We hire out survey and rescue equipment on tidal coasts. We need a diesel-electric amphibious tracked vehicle that works with nobody aboard, and will build twelve a year for our own fleet.

1. Carry 1,000 kg of stores, in cases up to 550 mm wide and 550 mm high, loaded from behind.
2. With that load, reach 36 km/h on firm level ground, climb a 30% grade for long and a 70% grade for short spells.
3. Make about 3 knots afloat, with at least a quarter of the laden displacement in reserve.
4. Cross soft mud: no more than 30 kPa mean ground pressure laden, and 150 mm of ground clearance standing level.
5. Live in salt water and silt. Sealed to IP67 up to the roof; rain and spray above it.
6. Weigh no more than 8,000 kg laden, for our trailer, and pass a gate 3.1 m wide into a bay 6.0 m long.
7. Carry a 3 kg camera set more than 2 m above the ground that looks all round. Other instruments need a bay that opens to the sky on command and turns through half a circle within 8 s.
8. Run its drives, 150 kW in all, on 600 V, which our test gear and technicians are set up for. Creep at 5 km/h on firm ground for an hour with the engine stopped.
9. Stop by radio or by hand, even if one stop channel has failed, and hold itself on the steepest grade.
10. Let engine, battery and track drives be exchanged without cutting or welding.
11. Cost no more than €450,000 to build. Our boatyard is a plate and machine shop. Its mills have 700 mm of travel, and there is no money for press tools.

## Design

**Mud sets the length of the track**

I take 6,000 kg empty as a working estimate, so 7,000 kg laden, or 69 kN. Two tracks 432 mm wide at 30 kPa must have at least 2.65 m each on the ground. Five road wheels at 640 mm pitch span only 2,560 mm, and with a raised sprocket that gives 31 kPa. So I put the sprocket at ground level behind the wheels. Contact becomes 3,160 mm and the pressure 69 / (2 × 0.432 × 3.16) = 25 kPa. The price is an unsprung sprocket that takes stones directly; whether the drive's bearings stand that at 36 km/h has to be worked out with their maker.

The hull goes between the tracks, 1,660 mm wide with its belly at 460 mm, and sponsons reach out over them. Behind is the cargo bay with the battery under its floor, ahead is the engine room, and a bulkhead with a gas-tight cable transit divides them.

The hull's side profile is about 5.6 m². Times 1.66 m, less the cut corners, that gives some 9 m³ against the 7 m³ needed, before the sponsons count.

For the skin I compare 6 mm steel with 12 mm aluminium. Steel weighs 47 kg/m² against 32, about 450 kg more over some 30 m², and has less than half the bending stiffness. Aluminium 5052-H32 wins. The cost limit and the lack of press tools settle the shape: flat facets, laser-cut and corner-welded, 12 mm for the hull and 6 mm for sponsons and turret. A rounded hull would need forming tools that twelve a year can't pay for.

**A drive that fits inside its sprocket**

The sprocket's axle is 277 mm up, well below the belly. A motor in the hull would need a chain case down to it and would take room beside the loading door. So each motor sits inside its sprocket, with a spring-applied brake and a bought 15:1 planetary hub whose own bearings carry the sprocket.

On 70% laden, the slope pulls 39 kN and rolling at 5% adds 3 kN. At the 234.5 mm pitch radius that is 4.9 kN m a side, against 7.2 kN m peak. On 30% it is 2.7 kN m against 2.5 kN m rated, so the long climb falls short. A higher ratio would cure it, but 36 km/h is 407 rpm at the sprocket and 6,110 rpm at the motor, which ends at 6,200. I keep the speed and accept about 27% laden, 33% empty. The brief doesn't, so the motors must be rated for 210 N m instead of 175 at the same top speed: 175 × 2.7 / 2.5 = 189, and a tenth over because mass and rolling are guesses. That takes 144 A for long instead of 120 (120 × 210 / 175), so the inverters are rated for 150; whether the motors still fit the sprocket has to be worked out. The brakes hold 400 × 15 = 6 kN m a side, or 51 kN at the tracks, more than the steepest slope pulls.

The motor housing is sand-cast ductile iron, since its stepped bore and thick base would waste much of a billet. Two 20 mm dowels on a 170 mm circle take the drive's torque: 7.2 / 0.17 = 42 kN each, 135 MPa in shear. The track's pull comes on top, and eight M16 screws help by friction. They are reached from inboard under a cover, so once the track is opened and the drive's lines are freed, it comes off whole.

Ten bars between two webs drive the rubber track by its central lugs. A grease cylinder with 80 mm of travel pushes the front idler.

**Running gear that bolts on**

Wheel loads go into a box beam of S355 on each side. Pins and bosses welded to the thin hull would load it locally, and a bent one would mean hull repairs. Each beam is held by sixteen M20 bolts in blind pads, so no water follows the threads. Sealant keeps steel off aluminium.

Trailing arms carry twin wheels, with 120 mm of bump and 60 mm of droop. Each spring is fitted at 42 mm × 250 N/mm = 10.5 kN. Through levers of 150 and 280 mm it bears 5.6 kN at the wheel, 56 kN for all ten; the sprockets' load and the unsprung parts' own weight make up the rest. At full bump the spring gives 26 kN and the wheel 12 kN.

Seven lines leave each drive through the beam and enter the hull by glands tightened from inside. An O-ring seals the beam's flange against the belly round them. Its groove must be milled, so that end of the flange is a separate 620 mm piece, within the mill's travel, butt-welded to the rest.

**Afloat**

Driving with the tracks alone is cheap, but the upper run pushes water the wrong way. I hang two ducted 15 kW thrusters under the stern, 980 mm apart, and steer by unequal thrust, which saves rudders. With 2 m² of frontal area and a drag coefficient of 1, 3 knots costs ½ × 1,000 × 2 × 1.54² = 2.4 kN, under 4 kW of towing power. A skeg ahead of each pod shields it and its cable.

I expect the hull to float stern-down, about 6° laden, with the ramp's sill under water. The ramp therefore shuts on a foam gasket, squeezed from 6 to 4 mm against a stop, and two spring-shot bolts lock it.

**Loading, looking and stopping**

Two hydraulic cylinders move the ramp and leave 620 mm between them. Open, it hangs on two slotted stainless stays, so the cylinders don't carry the load. With 1,000 kg at the ramp's tip each stay pulls about 14.7 kN, 60 MPa beside its slot.

The instrument bay is a turret on a sealed 640 mm slewing ring. Its gearmotor gives 340 N m and 23 rpm; through 84:18 teeth that is about 1.5 kN m after losses and 30°/s. A screw actuator opens the lid. The camera head has its own hollow pan actuator, so it can look elsewhere while the bay points.

A 110 kW generator and a 40 kWh battery feed the 600 V bus. Two stop channels enable every drive and hold two relays in series. The inverters brake first; about two seconds later the contactors open and the brakes close. The battery's cables and many signal leads run under the cargo deck; the tail lamps' leads run higher along the hull's sides.

**Order of work**

The hull is welded first. Each running gear is built complete, lifted under it and bolted, and the track is pinned round it last. Thrusters follow. The battery goes in through the stern; it is 600 mm wide, so that it can later be changed between the cylinders. The generator goes down through a 1,120 × 1,520 mm roof opening, whose cover lifts off with its radiators. Ramp and turret come last.

**Check against the brief**

1. Load: met if spread over the cargo floor, whose panel then sags about 3 mm at 3 g, of the 8 mm between it and the battery. Cases: met; 612 mm between the heads of the cylinders' pins and about 650 mm of headroom.
2. Speed: met, 36 km/h by gearing, and rolling takes 3.4 kN × 10 m/s = 34 kW of the track motors' 120. 70% grade: met on peak torque; how long the motors stand it is to be tested. 30% for long: missed laden, about 27%; about 33% empty, on the estimated mass.
3. Reserve: met on the estimated mass, 9 m³ of hull and some 2 m³ of closed sponsons against 7 × 1.25 = 8.75 m³. 3 knots and trim: to be tested.
4. Pressure: met, 25 kPa. Clearance: met with new treads only, 152 mm under the sprockets' hubs; missed once they have worn by more than 2 mm. The treads must be 40 mm high instead of 30, which leaves 12 mm to wear; whether the track is sold with them has to be asked.
5. IP67 to the roof: to be tested. Stacks and turret keep out only rain and spray. Salt and silt: six disc anodes, a pencil anode and the seals are drawn; their life isn't shown, and has to be worked out and tried in silty sea water.
6. Mass: met on the estimate, 7,000 kg; to be weighed. Size: met, 2.74 m over drum cap and stop button, 5.4 m long.
7. Cameras: met, over 2.3 m up; the open lid hides about 26° ahead of them, so a fixed camera with a 60° lens looks ahead from a block on the turret's brow, 2.05 m up. Opening to the sky: met, the lid swings 95°. Half a turn: met, 180 / 29.6 = 6.1 s; starting and stopping add under 0.2 s, even if the turret had 500 kg m².
8. Power: met, 2 × 60 + 2 × 15 kW on 600 V. Creeping takes 3.4 kN × 1.4 m/s, about 5 kW, and the 24 V converter 4 kW at most: 9 kWh before losses, of 36 in the battery at 90% charge, so an hour is met.
9. Holding: met by the brakes, if the ground grips. Stopping with one channel failed: to be tested.
10. Exchange: met by the layout; the cargo floor over the battery is 776 mm wide and has to be tilted to pass between the cylinders.
11. Cost: not costed; parts and hours have to be added up against the €450,000 before release. Flat plate, bought drives and the absence of press tools serve it. The sponson covers are over 2 m long, too long for the yard's mills to groove or bevel, so they are flat plates on laser-cut spacers, like the engine cover. They are 20 mm thick for the bollards welded to them: a 5 kN pull at a bollard's top, twice the drag at 3 knots, bends a strip no wider than the bollard with 44 MPa.

One weak spot remains outside the list: the open ramp slopes 34° (14° of stern lean and 110° of swing, less 90°) and its tip stands 250 mm above level ground, so loading needs a bank, a dock or a block. People with heavy cases can fall there, so hook-on steps with level treads, from the sill over the ramp to the ground, must travel on board. From the sill, 778 mm up, they are about 1.4 m long at the ramp's slope (778 / sin 34°); how they hook on and where they are stowed has to be worked out. The model that follows doesn't have these steps, the stronger motors or the higher treads yet, and can't be released without them.

design.py (build123d, millimetres) builds the pieces and their assembly, and ends with product, the parts list, where each made piece names the folder of its shop programs. Its other words: bodies: what moves as one, the first standing still; joins: how the copies of a body hold; joints: a tree, each at 0 in the pose drawn; stops: copies that meet at the end of a range; loops: pins that close a linkage; couples: gears, screws, belts and cables; rolls: how it runs on the floor; springs: their two ends; cables: drawn only; order: each copy with the way it comes from, and how far; show: about six seconds of the product at work; along: threaded on before the wire is fixed; carries: the load of its use; yearly: how many are made in a year; spec: the ratings, loads, sizes and flows of such a product; drives: what moves each axis; tools: tool points with their payload. Part 1 of 7:

FILE: design.py
"""Amphibious tracked unmanned ground vehicle with a diesel-electric drive. x is right, y forward from the sprocket axis, z up."""
import math
from collections import defaultdict, namedtuple
from itertools import cycle

from build123d import *


HULL_T = 12
HULL_HALF, BELLY_Z, ROOF_Z = 830, 460, 1645
BELLY_REAR_Y, SILL, STERN_LEAN, STERN_HALF = -20, (-560, 720), 14, 500
CORNER_RUN = 530  # how far forward the corner plates reach from the stern
BROW_Z, BROW_TIP_Y = 1580, -850
SHOULDER_LOW_Z, SHOULDER_END_Y = 1330, 1170
GLACIS_Y, NOSE_Y, NOSE_TOP_Z, NOSE_LOW_Z, BELLY_FRONT_Y = 3350, 4550, 1080, 980, 3900  # bow
RIB_T, BULKHEAD_YS, BOW_FRAME_Y, BOW_FRAME_TOP_Z = 10, (1500, 3300), 3826, 800
GASKET_T, GASKET_GAP = 6, 4  # the flat gaskets are soft closed-cell EPDM, squeezed by a third
CARGO_FRAME_YS, ENGINE_FRAME_YS = (190, 730, 1115), (1950, 2450, 2950)
CARGO_Z, BATTERY_Z, ENGINE_FLOOR_Z, ENGINE_FLOOR_T = 770, 512, 612, 16  # top faces
LASHING_YS, LASHING_Z, STRAINERS, FILLER_AT, FILLER_PCD = (400, 1050), 1180, [(-517, 1550), (-405, 30)], (-690, 2060), 70
SLAVE_AT, SLAVE_THREAD, SLAVE_L, SLAVE_CAP = (700, 1400), 32, 50, (56, 40)  # the roof's socket for 24 V from outside
BATTERY, BATTERY_Y, BATTERY_FOOT = (600, 1200, 250), 730, (220, 620)  # it passes between the ramp's cylinders
CARGO_GUARD, CARGO_GUARD_AT, CARGO_GUARD_EYES = (1540, 210), (392, -200), (170, 570, 970, 1370)  # between the load and the boxes
BATTERY_HATCH, HATCH_PANEL, HATCH_PANEL_T = (700, 1300), (776, 1360), 15  # the laden panel stays clear of the battery
HATCH_SCREWS = [(x, BATTERY_Y + y) for x in (-370, 370) for y in (-600, -200, 200, 600)]
CABLE_SLOT_X, REAR_SLOT_X, CABLE_SLOT_Y = 760, 685, 1455  # slots in the cargo deck
ENGINE_Y, ENGINE_OPENING, ENGINE_COVER, COVER_T = 2460, (1120, 1520), (1220, 1620), 10
COVER_BOLTS = [(x, y) for x in (-585, -195, 195, 585) for y in (-785, -262, 262, 785) if abs(x) > 500 or abs(y) > 700]
HOOD, HOOD_T, HOOD_BEND, HOOD_FLANGE, HOOD_Y = (1040, 1200, 240), 3, 4, 40, 2350
HOOD_BOLTS = [(x, y) for x in (-544, 544) for y in (-500, 500)]
HOOD_SLOT, HOOD_SLOT_PITCH, HOOD_SLOT_ROWS = (400, 40), 70, 15
RADIATOR, RADIATOR_LIFT, RADIATOR_X, RADIATOR_PORTS = (1000, 440, 230), 80, 255, (-120, 0, 120)  # the air comes in under the cores
HEADER_TANK, HEADER_NECK, HEADER_CAP, HEADER_CAP_AFT, HOOD_HOLE_D = (90, 320), (40, 18), (56, 18), 555, 66  # on each radiator's rear end; its cap stands through the hood
STACK_D, STACK_WALL, STACK_H, STACK_LOW, STACK_AT = 200, 5, 240, 40, [(-450, 3115), (450, 3115)]  # air in; air and exhaust out
EXHAUST_D, TAIL_PIPE_BEND, TAIL_PIPE_REACH, COWL_D, BLOWER_L = 70, 80, 250, 300, 150
COVER_LUGS = [(400, 1710), (200, 3170)]
BOW_HATCH_Y, BOW_OPENING, BOW_HATCH, MANHOLE, MANHOLE_Z = 3700, (600, 500), (700, 600), (900, 700), 1080  # the way to the bow and to the diesel's front
BOW_HATCH_BOLTS = [(x, y) for x in (-325, -110, 110, 325) for y in (-275, -92, 92, 275) if abs(x) > 300 or abs(y) > 250]
ENGINE_HOSES = [(x * RADIATOR_X + dx, 3005) for x in (-1, 1) for dx in RADIATOR_PORTS]
ENGINE_HOSE_DS = (14, 12, 14, 38, 12, 38)  # coolant, fans, coolant: the left radiator cools the electrics, the right one the diesel
GENERATOR_X, GENERATOR_FEET, MOUNT_H = 100, [(x, y) for x in (-330, 330) for y in (-560, 560)], 60
TANK, TANK_X, TANK_FOOT = (1200, 300, 640), -580, (40, 12)
TANK_BOLTS = [(x * (TANK[0] + TANK_FOOT[0]) / 2, y) for x in (-1, 1) for y in (-110, 0, 110)]
SHOULDER_PLATE_T, SHOULDER_MARGIN = 5, 8
POST_D, POST_WALL, POST_Y, POST_LOW_Z = 190, 10, -415, 505
PYLON_Y, PYLON_LOW_Z, PYLON_TOP_XS, PYLON_LOW_XS, PYLON_T, PYLON_SOLE_T = -485, 520, (385, 525), (405, 595), 8, 20
PENCIL_AT, SKIN_THREAD = (-335, -395), 24  # the pencil anode under the sill, and the M24 x 1.5 that it shares with the bilge outlets
OUTLET_AT, BOW_ANODE_AT, SKEG_ANODE_AT, ANODE, ANODE_STUD = (1600, 1570), (250, 4050), (400, 390), (100, 25), 16
BROW_TRIM, BROW_TRIM_W, BROW_LAMP_X, BROW_LAMP_UP = (325, 218, 84), 13, 163, 46  # half widths at foot and head, height
TAIL_LAMP_FOOT, TAIL_LAMP_Z, TAIL_LAMP_L, TAIL_BAR_H, TAIL_LENS = 75, 1328, 420, 34, (345, 148)  # along the corner plate
LAMP_FRAME_T, LENS_T, BEZEL_T = 10, 3, 3
LAMP_SPIGOT, LAMP_SEAT, TAIL_BAR_SCREWS, BROW_LAMP_SCREWS = 12, 6, [(-130, 0), (130, 0)], [(-20, 0), (20, 0)]  # the long lamps are held by sunk screws
TOW_EYE_X, TOW_EYE_Y = 800, 4400  # at the chines, where the side plates back them

# Sponsons
SPONSON_T, SPONSON_HALF = 6, 1350
SPONSON_TIP, SPONSON_KNEE, CROSS_FALL = (-100, 652), (2075, 1433), 0.33  # on the outer edge; the decks rise inward by CROSS_FALL
UNDERCUT_SLOPE, SPONSON_FLOOR_Z, FLOOR_RISE = 0.61, 614, 0.08
SPONSON_NOSE_Y, SPONSON_RIB_YS = 4340, (2300, 3200)
SKIRT_LOW_Z, SKIRT_REAR_Y, SKIRT_FRONT = 470, 170, [(3450, 470), (3880, 880), (SPONSON_NOSE_Y, 915)]
SKIRT_HOLE_D = 50  # for a socket wrench on the track frame's bolts
EDGE_STRIP, DECK_COVER_T, DECK_COVER_BLEND = (55, 8), 20, 20
DECK_COVER_OUTLINE = [(907, -48), (788, -219), (1252, -70), (1252, 1910), (907, 1910)]  # (x, y) on the deck; it flares inward from the first corner
DECK_OPENING, DECK_OPENING_AT, COAMING, COAMING_T = (1770, 180), (1072, 280), (2030, 290), 20  # up the deck and across it, from the sponson's tip
GASKET_LAND = (1, 11, 14)  # from an opening to the inner and outer edge of its gasket, and to the spacer round it
DECK_SCREWS = [(x, -35 + 305 * k) for x in (968, 1196) for k in range(7)]
BOLLARD_AT, BOLLARD_D, BOLLARD_TOP_D, BOLLARD_H = (1075, 935), 112, 50, 130
AERIAL_BLOCK_XS, AERIAL_BLOCK_YS, AERIAL_BLOCK_Z = (-1190, -1014), (80, 165), 906
SPONSON_AERIAL_XS = (-1146, -1062)
STOP_BUTTON_AT, STOP_BUTTON_THREAD, STOP_KNOB, HEADLAMP_AT = (230, 738), 12, (16, 30), (960, 1050)

# Tracks and wheels
TRACK_X, TRACK_W, BAND_T, TREAD_H, TREADS = 1075, 432, 25, 30, 65
TREAD_BAR, TREAD_BLOCK, TREAD_BEVEL, FIRST_TREAD = (62, 420), (118, 124), (55, 24), 35
HORN_W, HORN_H, HORN_FOOT, HORN_TIP, HORN_TAPER = 34, 55, 96, 52, (30, 16)  # drive lugs; their last 30 narrow to 16, as a lead-in
SPROCKET_R, WHEEL_R, ROLLER_R = 222, 170, 50
AXLE_Z, WHEEL_Z = SPROCKET_R + BAND_T + TREAD_H, WHEEL_R + BAND_T + TREAD_H
WHEEL_YS, IDLER, ROLLER_YS = [600 + 640 * k for k in range(5)], (4080, 640), (750, 1430, 2400, 3320)  # the rollers keep a slack track off the springs
WHEEL_GAP, DISH_W, DISH_T, DISH_BEND, DISC_T, RIM_D, TYRE_W = 40, 70, 5, 10, 4, 296, 54
ROLLER_X, ROLLER_W = 875, 170  # they carry the band from its inner edge to the lugs
TYRE_GIVE, BAND_GIVE = 2, 2  # how far the load flattens a tyre, and presses the band onto a return roller
HUB_D, HUB_HALF, CUP_SEAT = 110, 125, 78  # along the axle from the track's middle
TAPER, WHEEL_SEAL = (50, 90, 21.75, 17, 20), (70, 90, 10)  # ISO 355 bearing 30210, DIN 3760 seal
ARM_X, ARM_T, ARM_REACH, ARM_DROP, LEVER, LEVER_BACK = 855, 50, 280, 105, 150, 12
PIVOT_D, BUSH_D, BUSH_FLANGE, BUSH_L, ARM_HUB, SPINDLE_FOOT_D, SPINDLE_GROOVE = 70, 80, (95, 5), 40, (110, 150), 60, (54, 13)
PIVOT_CORD = 6.5  # an O-ring round each bush's flange keeps water and grit out of the pivot
BUMP, DROOP, DAMPER_SPARE = 120, 60, 8  # wheel travel, and the stroke that the damper has left when the arm meets its pad
BUMP_PAD, BUMP_BRACKET = (90, 36, 20), (100, 40, 12)
STRUT_L, DAMPER_D, EYE_W, STRUT_EYE_D, STRUT_PIN, SPRING_SEAT = 520, 60, 29.5, 48, (35, 30), 70  # the eye passes through the spring collar's thread
SPRING_WIRE, SPRING_D, SPRING_COILS, SPRING_FREE = 20, 104, 11, 422  # 250 N/mm, 10.5 kN as fitted
YOKE_T, YOKE_RISE, YOKE_TIP, YOKE_HEAD, YOKE_END, YOKE_ARM, YOKE_LEG = 70, 2, 45, (-250, -190), -705, (135, 175), (58, 108)  # from the idler's middle
GUIDE_XS, GUIDE_T, GUIDE_H, GUIDE_REACH, OUTRIGGER_T = (-355, -680), 25, 120, 135, 12  # the rear faces of both guides
LUG_LANE = 40  # kept free on each side of the track's middle
TENSION_TRAVEL, TENSIONER_D, TENSIONER_FLANGE, TENSIONER_SCREWS = (-55, 25), 64, (70, 112, 15), [(0, -44), (0, 44)]
WASHER_T, SHIM_T = 10, 1  # the shims are picked to leave a road wheel 0 to 0.05 of end play, and to fill the idler's fork

# Track frames and final drives; the drive's z runs outward from the frame's outer face
FRAME_T, CHEEK_X, CHEEK_T, WEB_T, FLANGE_X, FLANGE_T, DRUM_R = 20, 735, 15, 10, 655, 12, 110
FRAME_X = HULL_HALF + FRAME_T
BRACKET_END_Y, BEAM_END = 1050, (3750, 250)
FRAME_TOP = [(4000, 440), (4000, 530), (3830, 780), (3280, 765), (3170, 600), (2530, 600), (2460, 685), (2340, 685), (2270, 600),
             (200, 600), (40, 448)]
BELLY_BOLTS = [(690, y) for y in (90, 500, 950, 1350, 1750, 2200, 2700, 3150, 3600)]
SIDE_BOLTS = [(1600, 562), (2200, 562), (2720, 562), (3400, 715), (3590, 725), (3790, 735), (3790, 570)]
PAD_D, PAD_L, PAD_THREAD_L = 50, 60, 42
Way = namedtuple("Way", "x y cable angle")  # a gland in the belly, and the hole in the motor housing that its line comes from
DRIVE_WAYS = {"coolant in": Way(764, 230, 14, 135), "U": Way(786, 275, 14, 45), "V": Way(786, 325, 14, 0), "W": Way(786, 375, 14, -45),
              "brake": Way(764, 400, 4, 180), "resolver": Way(764, 432, 8, None), "coolant out": Way(764, 540, 14, -135)}
BEAM_SLOT, BEAM_SLOT_AT, DRIVE_HOLE, DRIVE_HOLE_Y, DRIVER_HOLE_D = (48, 350), (776, 385), (420, 130), 345, 26  # ways into the bracket
BEAM_RING, BEAM_GROOVE, BEAM_LAND = (254, 5.3), (7, 4), 5  # an ISO 3601 O-ring round the slot: bore, cord; its groove: width, depth; the land between
SEAL_FLANGE_L = 620  # the grooved end of the flange is short enough for the mill, and butt-welded to the rest
DRIVE_COVER_L, DRIVE_COVER_R, DRIVE_COVER_T, DRIVE_COVER_LAND = 490, 108, 4, 13
HOUSING_D, HOUSING_L, HOUSING_BASE, HOUSING_FLANGE, HOUSING_SPIGOT = 244, 293, 30, (288, 18), (100, 18)
HOUSING_PCD, HOUSING_SCREWS, GEARBOX_PCD, GEARBOX_SCREWS = 170, 8, 266, 16
HOUSING_WAY_D, HOUSING_DOWEL, STATOR_LEDGE = 18, (20, 45), 3  # ISO 8734 dowels take the torque and the track's pull
BRAKE_GROOVE, BRAKE_WAY_R, BRAKE_WAY_D, SHIELD_BEVEL = (6, 8), 99, 7, 18  # the brake's lead runs outside the stator's jacket
STATOR_D, STATOR_SPAN, ROTOR_D, ROTOR_SPAN, ROTOR_BORE = 226, (45, 198), 150, (55, 185), 60
MOTOR_BEARING, MOTOR_BEARING_ZS, RESOLVER = (40, 80, 18), (7, 203), (20, 52, 16)  # ISO 15 bearing 6208
SHIELD_T, BRAKE_Z, BRAKE, BRAKE_PCD, DRIVE_RATIO = 12, 230, (190, 62), 168, 15
SPLINE_MODULE, SPLINE_TEETH, SPLINE_SPAN, SPLINE_PLAY, SPLINE_NECK = 1.5, 24, (236, 350), 0.05, 32  # involute spline for brake and gearbox
GEARBOX_Z = HOUSING_L + SHIELD_T
RING_CORD, GROOVE = 3, (4, 2.4)  # ISO 3601 O-rings and their grooves: width, depth
BASE_RING_D, SHIELD_RING, GEARBOX_RING = 202, (220, 275), (200, 299)  # bores and places of the final drive's O-rings
SPROCKET_Z, SPROCKET_PCD, SPROCKET_BORE, SPROCKET_FLANGE = 330, 352, 320, (384, 20)
SPROCKET_RIM, SPROCKET_WEB_T, BARS, BAR_R, BAR_D, BAR_SPIGOT = (85, 10), 20, 10, 190, 36, 16
DRUM_D, CAP_Z, CAP_T, CAP_BEVEL, CAP_PCD = 250, 470, 36, 27, 160

# Thrusters; z runs forward from the duct's exit
THRUSTER_AT = (490, -327, 340)
DUCT_L, DUCT_D, DUCT_LAND, EXIT_D, THROAT_D, THROAT_L, INLET_D = 200, 262, 50, 208, 184, 95, 246
GUARD_T, GUARD_ARM, GUARD_PCD, GUARD_RIB = 6, 25, 196, (180, 10)
GRILLE_T, GRILLE_BAR, GRILLE_PITCH, GRILLE_BARS = 3, 4, 18, 10
FOOT_T, FOOT_YS, FOOT_BOLTS = 15, (-475, -150), [(x, y) for x in (445, 545) for y in (-450, -360)]
STAY_OFF, STAY_T, NECK_PLATE, NECK_PLATE_Z, VANE_T, VANE_SPAN = 120, 10, (100, 12), 40, 8, (115, 190)
PROP_D, PROP_HUB, PROP_SPAN, PROP_BORE, PROP_BLADES, PROP_KEY = 178, 56, (30, 90), 20, 4, (6, 6, 40, 3.5)
POD_D, POD_BORE, TAIL_Z, TAIL_D, POD_SPAN, POD_SPIGOT, POD_NOSE_L = 150, 130, 93, 60, (230, 500), 30, 40
POD_SCREW_IN, POD_RING_IN, POD_GLAND_R, POD_WAY = 7, 22, 42, (490, 400, 12)
POD_STEP_D, POD_STEP_L, POD_CONE_L = 134, 13, 5  # the O-rings pass under the screw holes untouched, and are squeezed by a cone
SKEG_YS, SKEG_LOW_Z, SKEG_W, SKEG_T, SKEG_SOLE_T = (250, 950), 267, 130, 10, 12  # ahead of each pod and round its cable
POD_STATOR_SPAN, POD_ROTOR, POD_ROTOR_SPAN = (266, 462), (32, 80), (284, 444)
BEARING_6205, POD_BEARING_ZS, POD_SEAL = (25, 52, 15), (135, 473), (25, 40, 7)  # ISO 15 bearing 6205, DIN 3760 seal

# Ramp; its y runs up the stern and its z outward from the hinge axis
RAMP_W, RAMP_L, RAMP_T, RAMP_RIM, RAMP_PANEL, RAMP_PANEL_Y = 864, 850, 10, (42, 15), (480, 280, 6), 200
KNUCKLE_D, RAMP_KNUCKLE_D, KNUCKLE_L, KNUCKLES, HINGE_PIN_D = 24, 21, 120, 7, 12
DOORWAY, DOORWAY_Y, RAMP_SWING = (780, 750), 423, 110
HANDLE_X, HANDLE_Y, HANDLE_L, HANDLE_H, HANDLE_D, HANDLE_BEND = 303, 235, 250, 70, 20, 30
RAM_X, RAM_LUG, RAM_ANCHOR, RAM_CLOSED, RAM_STROKE, LUG_T, LUG_GAP, LUG_R, EYE_PIN = 340, (300, -75), (70, 1350), 712, 475, 12, 32, 27, 25
STAY_EAR, STAY_ANCHOR, RAMP_STAY, STAY_WASHER_T, STAY_LUG_FOOT = (490, -58), (450, -150), (56, 8), 4, (-160, 50)  # slotted stays carry the open ramp
LOCK_AT, LOCK, LOCK_BOLT_D, LOCK_STROKE, LOCK_SCREWS = (374, 720), (100, 50, 44), 20, 25, [(x, y) for x in (40, 84) for y in (-38, 38)]
LOCK_PAD, RAMP_STOP, RAMP_STOP_Y = (84, 110, 12), (700, 16), 838
TREAD_STRIP, TREAD_STRIP_YS = (560, 20, 10), (170, 340, 510, 680)

# Turret
TURRET_T, TURRET_Y, TURRET_HALF, TURRET_FLOOR_Z, TURRET_ROOF_Z = 6, 285, 830, 1690, 2070
TURRET_CREASE, TURRET_EAVE, TURRET_CHINE, TURRET_WAIST_Z = (582, -200, 1920), (697, -130, TURRET_ROOF_Z), (650, -15, 1735), 1855
TURRET_BROW_Y, TURRET_NOSE, TURRET_CHIN_Y, TURRET_CHEEK_Y = 1330, (400, 1600, 1900), 1230, 950
NECK_D, NECK_SPAN = 680, (1651, 1790)
RING_D, RING_RACE_D, RING_H, RING_STEP, RING_PCD, RING_INNER_PCD, RING_BOLTS = 640, 540, 46, 10, 600, 490, 12
MODULE, RING_TEETH, PINION_TEETH, PINION_W, PINION_BORE, PINION_KEY = 5, 84, 18, 55, 35, (10, 8, 50, 5)
PINION_RECESS, RING_DOWEL, RING_DOWEL_IN = (52, 10), (12, 40), 20  # the teeth run on past the washer; ISO 8734 dowels fix the centre distance
SEAT_T, SLEW_SPIGOT, SLEW_PCD, SLIP_D, SLIP_PCD, SLIP_DOG = 20, 110, 145, 80, 104, 30
HAND_HOLE_D, HAND_HOLE, SEAT_EARS, SEAT_EARS_Y = 130, (125, -60), (800, 300), 50  # in the seat, for the ramp cylinders' pins and hangers
SHELF_XS, SHELF_Y, SHELF_W, SHELF_T = (-545, 125), 900, 160, 12
BOX_XS, BOX_FRONT_Y, BOX_TOP_Z, BOX_TOP_T, BOX_PROUD = (-568, -148), 100, 2205, 10, 19  # its back stands proud of the turret's, and runs on to the left corner
PAN_AT, PAN_D, PAN_FLANGE, PAN_PCD, PAN_OUT_PCD, PAN_OUT_Z = (-226, -22), 90, (124, 5), 108, 42, 8
HEAD_D, HEAD_FLATS, HEAD_NECK, HEAD_CHIN, HEAD_H, HEAD_TURN = 180, (152, 132), (60, 26), (100, 72), 224, 5
HEAD_CAP, HEAD_CROWN_D = (124, 26), 72
HEAD_BORE, HEAD_FLOOR, HEAD_WAY_D, HEAD_PLUG_L, HEAD_CAMERA_ZS = 112, 60, 18, 22, (112, 168)
WING_H, WING_T, WING_BEND, WING_L, WING_ANGLE, WING_ROOT_Y = 150, 5, 5, 126, 35, 8
WING_FOOT, WING_SCREW_Y, WING_SCREW_ZS = 40, 33, (-50, 50)
LID_HINGE, LID_OPEN, LID_SWING = (1265, 2100), 38.5, 95
LID_HALF, LID_L, LID_CLIP, LID_T, LID_FRONT = 305, 1097, (103, 110), 6, 25
LID_RIM, LID_RIM_HALF, LID_RIM_L, LID_RIM_CLIP, LID_RIM_LOW = (40, 60, 3), 281, 1075, 90, -26
LID_LUG_X, LID_LUG_R, LID_LUG_PLAY, LID_PIN_D, LID_PIN_L = 200, 22, 1.5, 16, 16
CRANK_X, CRANK_T, CRANK_PIN, JACK_FOOT, JACK_CLOSED, JACK_STROKE = 150, 15, (88, -152), (-592, -102), 431, 260  # from the lid's hinge; the stroke ends short of dead centre, and has 9 left for the seal
AERIAL_BASE, AERIAL_BASE_R, AERIAL_BASE_AT, AERIAL_BASE_SCREWS = (226, 230, 34), 8, (689, 190), [(x, y) for x in (-94, 94) for y in (-96, 96)]
AERIAL_STEP_D, AERIAL_STEP_Z, AERIAL_STEP_R, AERIAL_CLAMP, AERIAL_CLAMP_R, AERIAL_CLAMP_SEAT = 210, 52, 10, (35, 35, 22), 3, (20, 9)
TURRET_AERIALS = [(-53, -45), (-2, 35), (75, -35)]  # on their base
LIFT_LUGS = [(-762, 70), (535, 70)]
CAMERA_HOUSING_AT, CAMERA_HOUSING_L, CAMERA_HOUSING_BEVEL = (-640, 240), 110, 8
CAMERA_HOUSING_OUTLINE, HOUSED_CAMERA, HOUSED_LAMP = [(-106, 0), (110, 0), (110, 148), (17, 148), (-38, 104)], (0, 62), (15, 114)  # across and up
CAMERA_HOUSING_WALL, CAMERA_HOUSING_BACK, CAMERA_POCKET_R, CAMERA_COVER_T, CAMERA_WAY = 12, 16, 12, 6, (10, 40, 40)  # the way: across, aft, diameter
FRONT_LIFT_LUG = (450, 1000)
FRONT_CAMERA, CAMERA_BLOCK, CAMERA_BLOCK_WAY = (1484, 2046), (60, 85, 30), (65, 16)  # it sees what the open lid hides from the head; the lead's way: aft, diameter

Unit = namedtuple("Unit", "length width height sockets")
TRACK_INVERTER, THRUSTER_INVERTER = Unit(380, 250, 150, 9), Unit(260, 200, 110, 5)
CONTACTOR_BOX, CONVERTER, SERVICE_BATTERY = Unit(420, 250, 190, 12), Unit(380, 250, 110, 3), Unit(260, 170, 220, 2)
FUSE_BOX, COMPUTER, SERVO_DRIVE, RADIO = Unit(400, 160, 80, 14), Unit(260, 180, 80, 6), Unit(200, 130, 70, 5), Unit(300, 160, 70, 10)
POWER_PACK, PUMP = Unit(300, 170, 300, 7), Unit(130, 110, 130, 3)
UNIT_FOOT, UNIT_FOOT_T, SOCKET_L, SOCKET_Z = 30, 6, 20, 40
CONTROL_CASE, CASE_WALL, CASE_LID_T, CASE_SCREWS, BOARD, BOARD_LIFT = Unit(280, 200, 60, 0), 3, 6, (262, 182), (220, 120, 1.6), 8
BOARD_HOLES, BOARD_POSTS, BOARD_LED = (210, 108), (72, 80), (27, -16)
PLUG_ROWS = {1: ["converter", "left track", "left thruster", "left brake", "ramp valve", "battery", "contactors", "generator", "right brake", "right thruster", "right track"],
             -1: ["left headlamp", "supply", "right headlamp", "computer", "left tail lamps", "ramp switches", "right tail lamps", "servo drive", "stop button", "turret drive"]}
PLUGS = {name: (((len(names) - 1) / 2 - k) * 18, row) for row, names in PLUG_ROWS.items() for k, name in enumerate(names)}  # along the board's lower and upper edge
WIDE_SOCKETS = {"supply": 6, "ramp switches": 6, "ramp valve": 5, "contactors": 5, "computer": 4, "stop button": 4}  # their columns of pins; they stand on two pegs

M7, KEYWAY_R = 0.015, 0.5  # how tight a ball bearing's outer ring is in an ISO 286 M7 seat; the corners of a hub's keyway, if it is hardened
DOWEL_PLAY = 0.025  # of an h6 pin in a reamed H7 hole
PITCH = {3: 0.5, 4: 0.7, 5: 0.8, 6: 1, 8: 1.25, 10: 1.5, 12: 1.75, 16: 2, 20: 2.5}  # ISO 261
CLEAR = {3: 3.4, 4: 4.5, 5: 5.5, 6: 6.6, 8: 9, 10: 11, 12: 13.5, 16: 17.5, 20: 22}  # ISO 273
TAP_DRILL = {3: 2.5, 4: 3.3, 5: 4.2, 6: 5, 8: 6.8, 10: 8.5, 12: 10.2, 16: 14, 20: 17.5}
HEXAGON = {8: (13, 5.3), 10: (16, 6.4), 12: (18, 7.5), 16: (24, 10), 20: (30, 12.5)}  # ISO 4017: across flats, head height
CAP_HEAD = {3: 5.5, 4: 7, 5: 8.5, 6: 10, 8: 13, 10: 16, 12: 18, 16: 24}  # ISO 4762
GLAND = {4: 12, 8: 16, 12: 20, 14: 25, 20: 32, 38: 50}  # EN 62444 thread for each cable
SIDES = (1, -1)
X, Y, Z = Vector(1, 0, 0), Vector(0, 1, 0), Vector(0, 0, 1)
ON_BASE = (Align.CENTER, Align.CENTER, Align.MIN)


# ---------------------------------------------------------------- Features that many pieces share

def polar(radius, angle):
    return radius * math.cos(math.radians(angle)), radius * math.sin(math.radians(angle))


def ring_of(diameter, count, start=0):
    return [polar(diameter / 2, start + 360 * k / count) for k in range(count)]


def corners_of(length, width):
    return [(x * length / 2, y * width / 2) for x in SIDES for y in SIDES]


def frame(origin, z_dir=Z, x_dir=None):
    return Location(Plane(origin, x_dir=x_dir, z_dir=z_dir))


def flipped(at):
    return at * Rot(180, 0, 0)


def spot(at, x=0, y=0, z=0):
    """A point of a placed piece, in the vehicle."""
    return (at * Pos(x, y, z)).position


def sided(side, at, thickness=None):
    """A place on the right, or its twin on the left; a flat plate of that thickness is turned over to get there."""
    if side > 0:
        return at
    plane, across = Plane(at), lambda v: Vector(-v.X, v.Y, v.Z)
    if thickness is None:
        return frame(across(plane.origin), across(plane.z_dir), across(plane.x_dir))
    return frame(across(plane.origin + plane.z_dir * thickness), -across(plane.z_dir), across(plane.x_dir))


def lengthwise(x, y=0, z=0):
    """For pieces whose x is the vehicle's y and whose z points to the right."""
    return frame((x, y, z), X, Y)


def crosswise(y, x=0, z=0):
    """For pieces whose x is the vehicle's and whose z points aft."""
    return frame((x, y, z), -Y, X)


def half_section(*corners, rounds=()):
    """The sketch that a turned piece is revolved from: corners (diameter, z) or (diameter, z, chamfer); rounds (corner's number, radius)."""
    points, plain = [], [Vector(c[0] / 2, c[1]) for c in corners]
    for k, corner in enumerate(corners):
        neighbours = (plain[k - 1], plain[(k + 1) % len(plain)])
        points += [plain[k] + (n - plain[k]).normalized() * corner[2] for n in neighbours] if len(corner) > 2 else [plain[k]]
    with BuildSketch(Plane.XZ) as section:
        Polygon(*points, align=None)
        for k, radius in rounds:
            fillet(section.vertices().sort_by_distance(plain[k])[0], radius)
    return section.sketch


def holes(diameter, points):
    """Round holes in the open sketch."""
    with Locations(*points):
        Circle(diameter / 2, mode=Mode.SUBTRACT)


def drilled(diameter, depth, places):
    """Holes in the open part, each from its place down along its z."""
    with Locations(*places):
        Cylinder(diameter / 2, depth, align=(Align.CENTER, Align.CENTER, Align.MAX), mode=Mode.SUBTRACT)


def tapped(size, depth, places):
    """Blind tapped holes in the open part; the tap drill goes three pitches deeper and leaves its point."""
    core, end = TAP_DRILL[size], depth + 3 * PITCH[size]
    drilled(size, depth, places)
    drilled(core, end, places)
    with Locations(*places), Locations((0, 0, -end)):
        Cone(0, core / 2, 0.3 * core, align=(Align.CENTER, Align.CENTER, Align.MAX), mode=Mode.SUBTRACT)


def ring_groove(diameter, z, way=1, play=0.05):
    """The corners of an O-ring's groove in a spigot, for a half section that passes z rising (way 1) or falling."""
    near, far, floor = z - way * GROOVE[0] / 2, z + way * GROOVE[0] / 2, diameter - 2 * GROOVE[1]
    return [(diameter - play, near), (floor, near), (floor, far), (diameter - play, far)]


def shaft_keyway(key, diameter, z):
    """DIN 6885 keyway on the +x side of the open part."""
    width, _, length, depth = key
    with BuildSketch(Plane((diameter / 2 - depth, 0, z), x_dir=Z, z_dir=X)) as slot:
        SlotOverall(length, width)
    extrude(slot.sketch, amount=depth, mode=Mode.SUBTRACT)


def keyway_top(key, bore):
    return bore / 2 + key[1] - key[3] + 0.3


def hub_keyway(key, bore, z0, z1):
    with Locations((0, 0, z0)):
        Box(keyway_top(key, bore), key[0], z1 - z0, align=(Align.MIN, Align.CENTER, Align.MIN), mode=Mode.SUBTRACT)


def strip_section(path, radius, thickness):
    """The edge of a folded strip: path is its middle line, radius the inside of its bends."""
    path = [Vector(p) for p in path]
    lefts = [Z.cross(q - p).normalized() for p, q in zip(path, path[1:])]
    corners = [(p, (a + b) * (thickness / 2 / (1 + a.dot(b))), a.cross(b).Z) for p, a, b in zip(path, lefts[:1] + lefts, lefts + lefts[-1:])]
    with BuildSketch() as section:
        Polygon(*[p - out for p, out, _ in corners], *[p + out for p, out, _ in corners[::-1]], align=None)
        for p, out, turn in corners[1:-1]:
            for way in SIDES:
                fillet(section.vertices().sort_by_distance(p + out * way)[0], radius if turn * way > 0 else radius + thickness)
    return section.sketch


def around(*circles):
    """The sketch of a taut line round two discs (x, y, radius)."""
    (x0, y0, r0), (x1, y1, r1) = circles
    along, spread = math.degrees(math.atan2(y1 - y0, x1 - x0)), math.degrees(math.acos((r0 - r1) / math.hypot(x1 - x0, y1 - y0)))
    with BuildSketch() as link:
        Polygon(*[Vector(x, y) + Vector(polar(r, along + way * spread)) for (x, y, r), way in zip((*circles, *circles[::-1]), (-1, -1, 1, 1))], align=None)
        for x, y, r in circles:
            with Locations((x, y)):
                Circle(r)
    return link.sketch


def tooth_outline(teeth, inner, outer, thicken, root=0, module=MODULE):
    """Involute teeth of 20 degrees between two radii, the first on +x; thicken is added to each at the pitch circle, root rounds their feet."""
    pitch = module * teeth / 2
    base, involute = pitch * math.cos(math.radians(20)), lambda a: math.tan(a) - a
    half = lambda r: math.degrees((math.pi * module / 2 + thicken) / (2 * pitch) + involute(math.radians(20)) - involute(math.acos(min(base / r, 1))))
    start, edges = max(inner, base), []
    for k in range(teeth):
        middle, gap = 360 * k / teeth, 360 * (k + 0.5) / teeth
        for way in SIDES:
            flank = [polar(r, middle + way * half(r)) for r in (start, start + 0.4 * (outer - start), outer)]
            edges.append(Edge.make_three_point_arc(*flank))
            if start > inner:
                edges.append(Edge.make_line(polar(inner, middle + way * half(start)), flank[0]))
        edges.append(Edge.make_three_point_arc(*[polar(outer, middle + way * half(outer)) for way in (-1, 0, 1)]))
        edges.append(Edge.make_three_point_arc(*[polar(inner, gap + way * (180 / teeth - half(start))) for way in (-1, 0, 1)]))
    with BuildSketch() as wheel:
        add(Face(Wire(edges)))
        if root:
            fillet(wheel.vertices().filter_by(lambda v: math.hypot(v.X, v.Y) < inner + 0.01), root)
    return wheel.sketch


# ---------------------------------------------------------------- Faceted skins: square-cut plates that meet at their inner edges, for a corner weld

class Facet(namedtuple("Facet", "outer t")):
    """One plate of a skin: its outer plane and its thickness. The piece lies on the inner plane."""

    @property
    def inner(self):
        return self.outer.offset(-self.t)

    @property
    def at(self):
        return Location(self.inner)

    @property
    def twin(self):
        return Facet(Plane(sided(-1, Location(self.outer))), self.t)

    def flat(self, point):
        """Where a point of the vehicle lies on the plate."""
        local = self.inner.to_local_coords(Vector(point))
        return local.X, local.Y

    def under(self, x, y):
        """The point of the outer face that is plumb with (x, y)."""
        n, o = self.outer.z_dir, self.outer.origin
        return Vector(x, y, o.Z - (n.X * (x - o.X) + n.Y * (y - o.Y)) / n.Z)

    def plan(self, points):
        return [self.flat(self.under(*p)) for p in points]


def facet(thickness, outward, a, b=None, c=None):
    """The plate through one point and square to outward, through two and level across, or through three."""
    a, normal = Vector(a), Vector(outward)
    if b is not None:
        normal = (Vector(b) - a).cross(X if c is None else Vector(c) - a).normalized()
        normal *= math.copysign(1, normal.dot(Vector(outward)))
    return Facet(Plane(a, x_dir=X if abs(normal.X) < 1e-9 else Z.cross(normal), z_dir=normal), thickness)


def behind(polygon, plane, wall):
    """What lies behind the wall of a polygon drawn on the plane."""
    depth, kept = lambda p: (plane.from_local_coords(p) - wall.origin).dot(wall.z_dir), []
    for p, q in zip(polygon, polygon[1:] + polygon[:1]):
        if depth(p) <= 0:
            kept.append(p)
        if depth(p) * depth(q) < 0:
            kept.append(p + (q - p) * (depth(p) / (depth(p) - depth(q))))
    return [p for p, q in zip(kept, kept[1:] + kept[:1]) if (p - q).length > 0.01]


def outline(plate, meets=(), butts=()):
    """The plate's corners: it meets other plates edge to edge, and with all its thickness stays behind the planes that it butts."""
    polygon = [Vector(x, y) * 9000 for x, y in ((-1, -1), (1, -1), (1, 1), (-1, 1))]
    for other in meets:
        polygon = behind(polygon, plate.inner, other.inner)
    for wall in butts:
        polygon = behind(behind(polygon, plate.inner, wall), plate.outer, wall)
    return polygon


def both(*facets):
    return [f for one in facets for f in (one, one.twin)]


def outside(plate):
    """The plane that keeps another plate on this one's outer face."""
    return Plane(plate.outer.origin, z_dir=-plate.outer.z_dir)


def stern_y(z):
    return SILL[0] - (z - SILL[1]) * math.tan(math.radians(STERN_LEAN))


def deck_point(x, y, z):
    """The point at x on a sponson deck whose outer edge passes (y, z)."""
    return x, y, z + CROSS_FALL * (SPONSON_HALF - x)


BELLY, ROOF = facet(HULL_T, -Z, (0, 0, BELLY_Z)), facet(HULL_T, Z, (0, 0, ROOF_Z))
SIDE, NOSE = facet(HULL_T, X, (HULL_HALF, 0, 0)), facet(HULL_T, Y, (0, NOSE_Y, 0))
LOWER_STERN = facet(HULL_T, -Z, (0, *SILL), (0, BELLY_REAR_Y, BELLY_Z))
STERN_TOP = Vector(STERN_HALF, stern_y(BROW_Z), BROW_Z)
SHOULDER_LOW = Vector(HULL_HALF, stern_y(SHOULDER_LOW_Z) + CORNER_RUN, SHOULDER_LOW_Z)
STERN = facet(HULL_T, -Y, (0, *SILL), STERN_TOP)
CORNER = facet(HULL_T, X, (STERN_HALF, stern_y(TAIL_LAMP_Z), TAIL_LAMP_Z), STERN_TOP, SHOULDER_LOW)
SHOULDER = facet(HULL_T, Z, (HULL_HALF, SHOULDER_END_Y, ROOF_Z), STERN_TOP, SHOULDER_LOW)
BROW = facet(HULL_T, -Y, (0, STERN_TOP.Y, BROW_Z), (0, BROW_TIP_Y, ROOF_Z))
BROW_MITRE = Plane(BROW.outer.origin, z_dir=STERN.outer.y_dir + BROW.outer.y_dir)
GLACIS = facet(HULL_T, Z, (0, GLACIS_Y, ROOF_Z), (0, NOSE_Y, NOSE_TOP_Z))
LOWER_BOW = facet(HULL_T, -Z, (0, NOSE_Y, NOSE_LOW_Z), (0, BELLY_FRONT_Y, BELLY_Z))
CARGO_DECK = facet(RIB_T, Z, (0, 0, CARGO_Z))

SKIRT, SPONSON_NOSE = facet(SPONSON_T, X, (SPONSON_HALF, 0, 0)), facet(SPONSON_T, Y, (0, SPONSON_NOSE_Y, 0))
DECK = facet(SPONSON_T, Z, (SPONSON_HALF, *SPONSON_TIP), (SPONSON_HALF, *SPONSON_KNEE), deck_point(0, *SPONSON_TIP))
DECK = Facet(Plane(DECK.outer.origin, x_dir=Vector(0, *SPONSON_KNEE) - Vector(0, *SPONSON_TIP), z_dir=DECK.outer.z_dir), SPONSON_T)  # x runs up the slope
SPONSON_TOP = facet(SPONSON_T, Z, (SPONSON_HALF, *SPONSON_KNEE), (SPONSON_HALF, GLACIS_Y, SPONSON_KNEE[1]), deck_point(0, *SPONSON_KNEE))
SPONSON_FRONT = facet(SPONSON_T, Z, (SPONSON_HALF, GLACIS_Y, SPONSON_KNEE[1]), (SPONSON_HALF, NOSE_Y, SPONSON_KNEE[1] - ROOF_Z + NOSE_TOP_Z + 40),
                      deck_point(0, GLACIS_Y, SPONSON_KNEE[1]))
FLOOR_REAR_Y = SPONSON_TIP[0] + (SPONSON_TIP[1] - SPONSON_FLOOR_Z) / UNDERCUT_SLOPE
UNDERCUT = facet(SPONSON_T, -Z, (0, *SPONSON_TIP), (0, FLOOR_REAR_Y, SPONSON_FLOOR_Z))
SPONSON_FLOOR = facet(SPONSON_T, -Z, (0, FLOOR_REAR_Y, SPONSON_FLOOR_Z), (0, FLOOR_REAR_Y + 1, SPONSON_FLOOR_Z + FLOOR_RISE))
SPONSON_RIBS = [facet(SPONSON_T, Y, (0, y, 0)) for y in SPONSON_RIB_YS]
ON_DECK = Location(DECK.outer)
COVER_TOP = Facet(DECK.outer.offset(GASKET_GAP + DECK_COVER_T), DECK_COVER_T)

PYLON_TOP_Z = LOWER_STERN.under(0, PYLON_Y).Z
PYLON_BACK, PYLON_SOLE = facet(PYLON_T, -Y, (0, PYLON_Y, 0)), facet(PYLON_SOLE_T, -Z, (0, 0, PYLON_LOW_Z))
PYLON_INNER, PYLON_OUTER = [facet(PYLON_T, X * way, (low, 0, PYLON_LOW_Z), (low, 1, PYLON_LOW_Z), (top, 0, PYLON_TOP_Z))
                            for way, low, top in zip((-1, 1), PYLON_LOW_XS, PYLON_TOP_XS)]

TURRET_ROOF, TURRET_FLOOR = facet(TURRET_T, Z, (0, 0, TURRET_ROOF_Z)), facet(TURRET_T, -Z, (0, 0, TURRET_FLOOR_Z))
TURRET_SIDE = facet(TURRET_T, X, (TURRET_HALF, 0, 0))
TURRET_BACK = facet(TURRET_T, -Y, (0, *TURRET_CREASE[1:]), TURRET_EAVE)
TURRET_TAIL = facet(TURRET_T, -Y, (0, *TURRET_CREASE[1:]), TURRET_CHINE)
TURRET_CORNER = facet(TURRET_T, X, TURRET_CREASE, TURRET_EAVE, TURRET_CHINE)
TURRET_BILGE = facet(TURRET_T, X, TURRET_CHINE, (TURRET_HALF, 0, TURRET_WAIST_Z), (TURRET_HALF, 1, TURRET_WAIST_Z))
TURRET_BROW = facet(TURRET_T, Y, (0, *TURRET_NOSE[1:]), (0, TURRET_BROW_Y, TURRET_ROOF_Z))
TURRET_CHIN = facet(TURRET_T, Y, (0, *TURRET_NOSE[1:]), (0, TURRET_CHIN_Y, TURRET_FLOOR_Z))
TURRET_CHEEK = facet(TURRET_T, X, TURRET_NOSE, (TURRET_HALF, TURRET_CHEEK_Y, 0), (TURRET_HALF, TURRET_CHEEK_Y, 1))
TURRET_SKIN = [TURRET_ROOF, TURRET_FLOOR, TURRET_BACK, TURRET_TAIL, TURRET_BROW, TURRET_CHIN, *both(TURRET_SIDE, TURRET_CORNER, TURRET_BILGE, TURRET_CHEEK)]
BOX_BACK, BOX_LEFT = Facet(TURRET_BACK.outer.offset(BOX_PROUD), TURRET_T), facet(TURRET_T, -X, (BOX_XS[0], 0, 0))
BOX_STEP_WAY = (BOX_BACK.outer.z_dir + X).normalized()  # the bevel from the box's back down to the turret's
BOX_STEP = facet(TURRET_T, BOX_STEP_WAY, BOX_BACK.inner.origin + X * BOX_XS[1] + BOX_STEP_WAY * TURRET_T)
BOX_STEP_FOOT = Plane((BOX_XS[1] + BOX_PROUD - TURRET_T, 0, 0), z_dir=X)
BOX_SKIN = [BOX_BACK, BOX_STEP, *[f for f in TURRET_SKIN if f is not TURRET_BACK]]

# Places that follow from the sizes
RAMP_AT = Location(STERN.outer) * Pos(0, KNUCKLE_D / 2, KNUCKLE_D / 2)
RAMP_IN = GASKET_GAP - KNUCKLE_D / 2  # the ramp's inner face
LID_AT = Pos(0, *LID_HINGE) * Rot(-LID_OPEN, 0, 0)
PIVOTS = [(y + ARM_REACH, WHEEL_Z + ARM_DROP) for y in WHEEL_YS]
STRUT_ANCHORS = [(y - LEVER_BACK + STRUT_L, z + LEVER) for y, z in PIVOTS]
ARM_FACE_X = ARM_X + ARM_T
TOP_RUN = math.atan2(IDLER[1] - AXLE_Z, IDLER[0]) - math.asin((SPROCKET_R - WHEEL_R) / math.hypot(IDLER[0], IDLER[1] - AXLE_Z))
ROLLERS = [(y, AXLE_Z + y * math.tan(TOP_RUN) + (SPROCKET_R - ROLLER_R + BAND_GIVE) / math.cos(TOP_RUN)) for y in ROLLER_YS]
PINION_AT = (0, TURRET_Y + MODULE * (RING_TEETH - PINION_TEETH) / 2)
GENERATOR_AT = Pos(GENERATOR_X, ENGINE_Y, ENGINE_FLOOR_Z + MOUNT_H)
COVER_Z = ROOF_Z + GASKET_GAP + COVER_T
STACK_Z = COVER_Z - COVER_T - STACK_LOW
BOW_HATCH_AT = frame(GLACIS.under(0, BOW_HATCH_Y), GLACIS.outer.z_dir, X)
LOCK_PLACE = RAMP_AT * Pos(*LOCK_AT, -KNUCKLE_D / 2 - HULL_T - LOCK_PAD[2]) * Rot(180, 0, 0)  # on the right jamb; z points into the hull


def on_deck(side, x, y, z=CARGO_Z):
    """A box on a floor, its sockets toward the hull's side."""
    return Pos(side * x, y, z) * Rot(0, 0, -90 * side)


def on_bulkhead(x, z):
    """A box on the cargo bay's front wall, its sockets down."""
    return frame((x, BULKHEAD_YS[0], z), -Y, -X)


DECK_UNITS = [("Track inverter", TRACK_INVERTER, on_deck(1, 535, 380)), ("Track inverter", TRACK_INVERTER, on_deck(-1, 535, 380)),
              ("Thruster inverter", THRUSTER_INVERTER, on_deck(1, 560, 790)), ("Thruster inverter", THRUSTER_INVERTER, on_deck(-1, 560, 790)),
              ("Contactor box", CONTACTOR_BOX, on_deck(1, 535, 1215)), ("Converter", CONVERTER, on_deck(-1, 535, 1215)),
              ("Service battery", SERVICE_BATTERY, on_deck(1, 500, -30)), ("Power pack", POWER_PACK, on_deck(-1, 500, -40))]
WALL_UNITS = [("Fuse box", FUSE_BOX, on_bulkhead(-140, 1020)), ("Computer", COMPUTER, on_bulkhead(-160, 1440)),
              ("Servo drive", SERVO_DRIVE, on_bulkhead(220, 1440))]
CONTROL_CASE_AT = on_bulkhead(265, 1040)
CONTROL_UNITS = [("Control case", CONTROL_CASE, CONTROL_CASE_AT)]
TANK_AT = Pos(TANK_X, ENGINE_Y, ENGINE_FLOOR_Z) * Rot(0, 0, 90)
ENGINE_UNITS = [(piece, PUMP, Pos(x, y, ENGINE_FLOOR_Z) * Rot(0, 0, 180))
                for piece, x, y in (("Bilge pump", -560, 1680), ("Coolant pump", 300, 1660), ("Bilge pump", -300, 1660))]
TURRET_UNITS = [("Radio", RADIO, Pos(-70, SHELF_Y, TURRET_FLOOR_Z + TURRET_T + SHELF_T) * Rot(0, 0, 180)),
                ("Servo drive", SERVO_DRIVE, Pos(-400, SHELF_Y, TURRET_FLOOR_Z + TURRET_T + SHELF_T) * Rot(0, 0, 180))]
RADIATORS = [("Radiator", Unit(*RADIATOR, 0), Pos(side * RADIATOR_X, HOOD_Y, COVER_Z) * Rot(0, 0, 90)) for side in SIDES]


def feet_of(unit):
    return corners_of(unit.length + UNIT_FOOT, unit.width - 40)


def screws_of(units, plate):
    """Where the boxes' screws meet a plate."""
    return [plate.flat(spot(at, *foot)) for _, unit, at in units for foot in feet_of(unit)]


def sockets_of(unit):
    return [((k + 0.5) * unit.length / unit.sockets - unit.length / 2, unit.width / 2 + SOCKET_L, SOCKET_Z) for k in range(unit.sockets)]


# ---------------------------------------------------------------- Hull

def plain_plate(corners, thickness, *patterns):
    """A flat plate from its corners, with holes (diameter, points)."""
    with BuildPart() as plate:
        with BuildSketch():
            Polygon(*corners, align=None)
            for diameter, points in patterns:
                holes(diameter, points)
        extrude(amount=thickness)
    return plate.part


def mirrored(points):
    return [(side * x, y) for side in SIDES for x, y in points]


BELLY_WAYS = [way[:3] for way in DRIVE_WAYS.values()] + [POD_WAY]


def make_belly_plate():
    ways = [(GLAND[cable], BELLY.plan(mirrored([(x, y)]))) for x, y, cable in BELLY_WAYS]
    return plain_plate(outline(BELLY, [LOWER_STERN, LOWER_BOW, *both(SIDE, CORNER)]), HULL_T, (CLEAR[20], BELLY.plan(mirrored(BELLY_BOLTS))), *ways)


SIDE_WAY, RIB_WAY = (960, 880), (1050, 1200)  # for the sponsons' cables


def make_side_plate():
    return plain_plate(outline(SIDE, [BELLY, ROOF, CORNER, SHOULDER, GLACIS, LOWER_BOW], [NOSE.outer]), HULL_T, (CLEAR[20], SIDE_BOLTS), (GLAND[20], [SIDE_WAY]),
                       (SKIN_THREAD, [OUTLET_AT]))

def make_lower_stern_plate():
    return plain_plate(outline(LOWER_STERN, [BELLY, STERN, *both(CORNER)]), HULL_T, (SKIN_THREAD, LOWER_STERN.plan([PENCIL_AT])))


def make_stern_plate():
    with BuildPart() as plate:
        with BuildSketch():
            Polygon(*outline(STERN, [LOWER_STERN, *both(CORNER)], [BROW_MITRE]), align=None)
            with Locations((0, DOORWAY_Y + KNUCKLE_D / 2)):
                RectangleRounded(*DOORWAY, 25, mode=Mode.SUBTRACT)
        extrude(amount=HULL_T)
    return plate.part


TAIL_BAR_AT = (TAIL_LAMP_FOOT + TAIL_LAMP_L / 2, TAIL_BAR_H / 2)
TAIL_LENS_AT = (TAIL_LAMP_FOOT, TAIL_BAR_H + 1)
TAIL_LED_AT = (TAIL_LAMP_FOOT + 80, TAIL_BAR_H + 50)
LAMP_STUD = 16  # hollow M16 x 1.5 stud of the round lamps, for their lead


def make_corner_plate():
    return plain_plate(outline(CORNER, [BELLY, LOWER_STERN, STERN, SHOULDER, SIDE]), HULL_T, (LAMP_STUD, [TAIL_LED_AT]), (LAMP_SPIGOT, [TAIL_BAR_AT]),
                       (5, [Vector(TAIL_BAR_AT) + Vector(p) for p in TAIL_BAR_SCREWS]))


def shoulder_outline(margin=0):
    return outline(SHOULDER, [Facet(f.outer.offset(-margin), f.t) for f in (ROOF, SIDE, CORNER, BROW)])


def shoulder_screws():
    """A row along the roof and a row along the side."""
    corners = shoulder_outline(3 * SHOULDER_MARGIN)
    fore, low, aft = min(corners, key=lambda p: p.length), min(corners, key=lambda p: p.Y), max(corners, key=lambda p: p.length)
    return [fore + (aft - fore) * (k / 7) for k in range(7)] + [fore + (low - fore) * (k / 4.4) for k in range(1, 5)]


def make_shoulder_facet():
    return plain_plate(shoulder_outline(), HULL_T, (8, shoulder_screws()))


def make_shoulder_plate():
    return plain_plate(shoulder_outline(-SHOULDER_MARGIN / 4), SHOULDER_PLATE_T, (CLEAR[8], shoulder_screws()))


def make_brow_plate():
    under = Plane(BROW_MITRE.origin, z_dir=-BROW_MITRE.z_dir)
    return plain_plate(outline(BROW, [ROOF, *both(SHOULDER)], [under]), HULL_T, (LAMP_SPIGOT, mirrored([(BROW_LAMP_X, BROW_LAMP_UP)])),
                       (5, mirrored([(BROW_LAMP_X + x, BROW_LAMP_UP + y) for x, y in BROW_LAMP_SCREWS])))


def make_brow_trim():
    foot, head, height = BROW_TRIM
    inset = 2 * BROW_TRIM_W
    return plain_plate([(foot, 4), (head, height), (-head, height), (-foot, 4), (inset - foot, 4), (inset / 3 - head, height - BROW_TRIM_W),
                        (head - inset / 3, height - BROW_TRIM_W), (foot - inset, 4)], SHOULDER_PLATE_T)


FILLER_D = 50


def make_roof_plate():
    with BuildPart() as plate:
        with BuildSketch():
            Polygon(*outline(ROOF, [BROW, GLACIS, *both(SIDE, SHOULDER)]), align=None)
            with Locations((0, ENGINE_Y)):
                RectangleRounded(*ENGINE_OPENING, 40, mode=Mode.SUBTRACT)
                holes(10, COVER_BOLTS)
            with Locations((0, TURRET_Y)):
                Circle(RING_INNER_PCD / 2, mode=Mode.SUBTRACT)
                holes(CLEAR[12], ring_of(RING_PCD, RING_BOLTS, 15))
                holes(RING_DOWEL[0], ring_of(RING_PCD, 2))
            with Locations(FILLER_AT):
                Circle(FILLER_D / 2 + 0.5, mode=Mode.SUBTRACT)
                holes(5, ring_of(FILLER_PCD, 3))
            holes(SLAVE_THREAD, [SLAVE_AT])
        extrude(amount=HULL_T)
    return plate.part


def make_glacis_plate():
    with BuildPart() as plate:
        with BuildSketch():
            Polygon(*outline(GLACIS, [ROOF, NOSE, *both(SIDE)]), align=None)
            with Locations(GLACIS.flat(BOW_HATCH_AT.position)):
                round_opening(BOW_OPENING, 0, Mode.SUBTRACT)
                holes(10, BOW_HATCH_BOLTS)
        extrude(amount=HULL_T)
    return plate.part


CAMERA_THREAD = 24  # M24 x 1.5 barrel of the cameras
NOSE_CAMERA = Vector(0, NOSE_Y, (NOSE_TOP_Z + NOSE_LOW_Z) / 2)


def make_nose_plate():
    return plain_plate(outline(NOSE, [GLACIS, LOWER_BOW, *both(SIDE)]), HULL_T, (CAMERA_THREAD, [NOSE.flat(NOSE_CAMERA)]))


def make_lower_bow_plate():
    return plain_plate(outline(LOWER_BOW, [BELLY, NOSE, *both(SIDE)]), HULL_T, (ANODE_STUD, LOWER_BOW.plan(mirrored([BOW_ANODE_AT]))))


def make_tow_eye():
    with BuildPart() as eye:
        with BuildSketch():
            Polygon((-130, 0), (130, 0), (40, 105), (-40, 105), align=None)
            fillet(vertices().group_by(Axis.Y)[-1], 45)
            holes(45, [(0, 50)])
        extrude(amount=20)
    return eye.part


INSIDE_HALF, INSIDE_LOW, INSIDE_HIGH = HULL_HALF - HULL_T, BELLY_Z + HULL_T, ROOF_Z - HULL_T
CARGO_WALL = Facet(Plane(crosswise(BULKHEAD_YS[0])), RIB_T)
BULKHEAD_TRANSIT = (900, 80, 660)  # cable transit: width, height, z


def bulkhead_outline():
    return [(-INSIDE_HALF, INSIDE_LOW), (INSIDE_HALF, INSIDE_LOW), (INSIDE_HALF, INSIDE_HIGH), (-INSIDE_HALF, INSIDE_HIGH)]


def make_cargo_bulkhead():
    """With its transit it shuts fumes, fuel and water of the engine room off from the battery."""
    with BuildPart() as wall:
        with BuildSketch():
            Polygon(*bulkhead_outline(), align=None)
            with Locations((0, BULKHEAD_TRANSIT[2])):
                SlotOverall(*BULKHEAD_TRANSIT[:2], mode=Mode.SUBTRACT)
            holes(8, screws_of(WALL_UNITS + CONTROL_UNITS, CARGO_WALL))
        extrude(amount=RIB_T)
    return wall.part


BOW_WAY = (740, 1200)


def make_bow_bulkhead():
    with BuildPart() as wall:
        with BuildSketch():
            Polygon(*bulkhead_outline(), align=None)
            with Locations((0, MANHOLE_Z)):
                RectangleRounded(*MANHOLE, 100, mode=Mode.SUBTRACT)
            holes(GLAND[8], [BOW_WAY])
            holes(30, mirrored([(100, INSIDE_LOW)]))  # limber holes
        extrude(amount=RIB_T)
    return wall.part


def make_bow_frame():
    """Ties the hull's sides together where the idlers' outriggers pull on them."""
    corners = [(x, min(z, BOW_FRAME_TOP_Z)) for x, z in bulkhead_outline()]
    return plain_plate(corners, RIB_T, (160, [(x, (INSIDE_LOW + BOW_FRAME_TOP_Z) / 2) for x in range(-560, 561, 280)]), (30, mirrored([(100, INSIDE_LOW)])))


def make_cargo_frame():
    top, well = CARGO_Z - RIB_T, BATTERY_HATCH[0] / 2
    with BuildPart() as rib:
        with BuildSketch():
            Polygon((-INSIDE_HALF, INSIDE_LOW), (INSIDE_HALF, INSIDE_LOW), (INSIDE_HALF, top), (well, top), (well, BATTERY_Z), (-well, BATTERY_Z), (-well, top),
                    (-INSIDE_HALF, top), align=None)
            with Locations(*mirrored([(590, 620)])):
                RectangleRounded(400, 220, 25, mode=Mode.SUBTRACT)  # cable ways
            holes(40, [(0, INSIDE_LOW)])  # limber hole
        extrude(amount=RIB_T)
    return rib.part
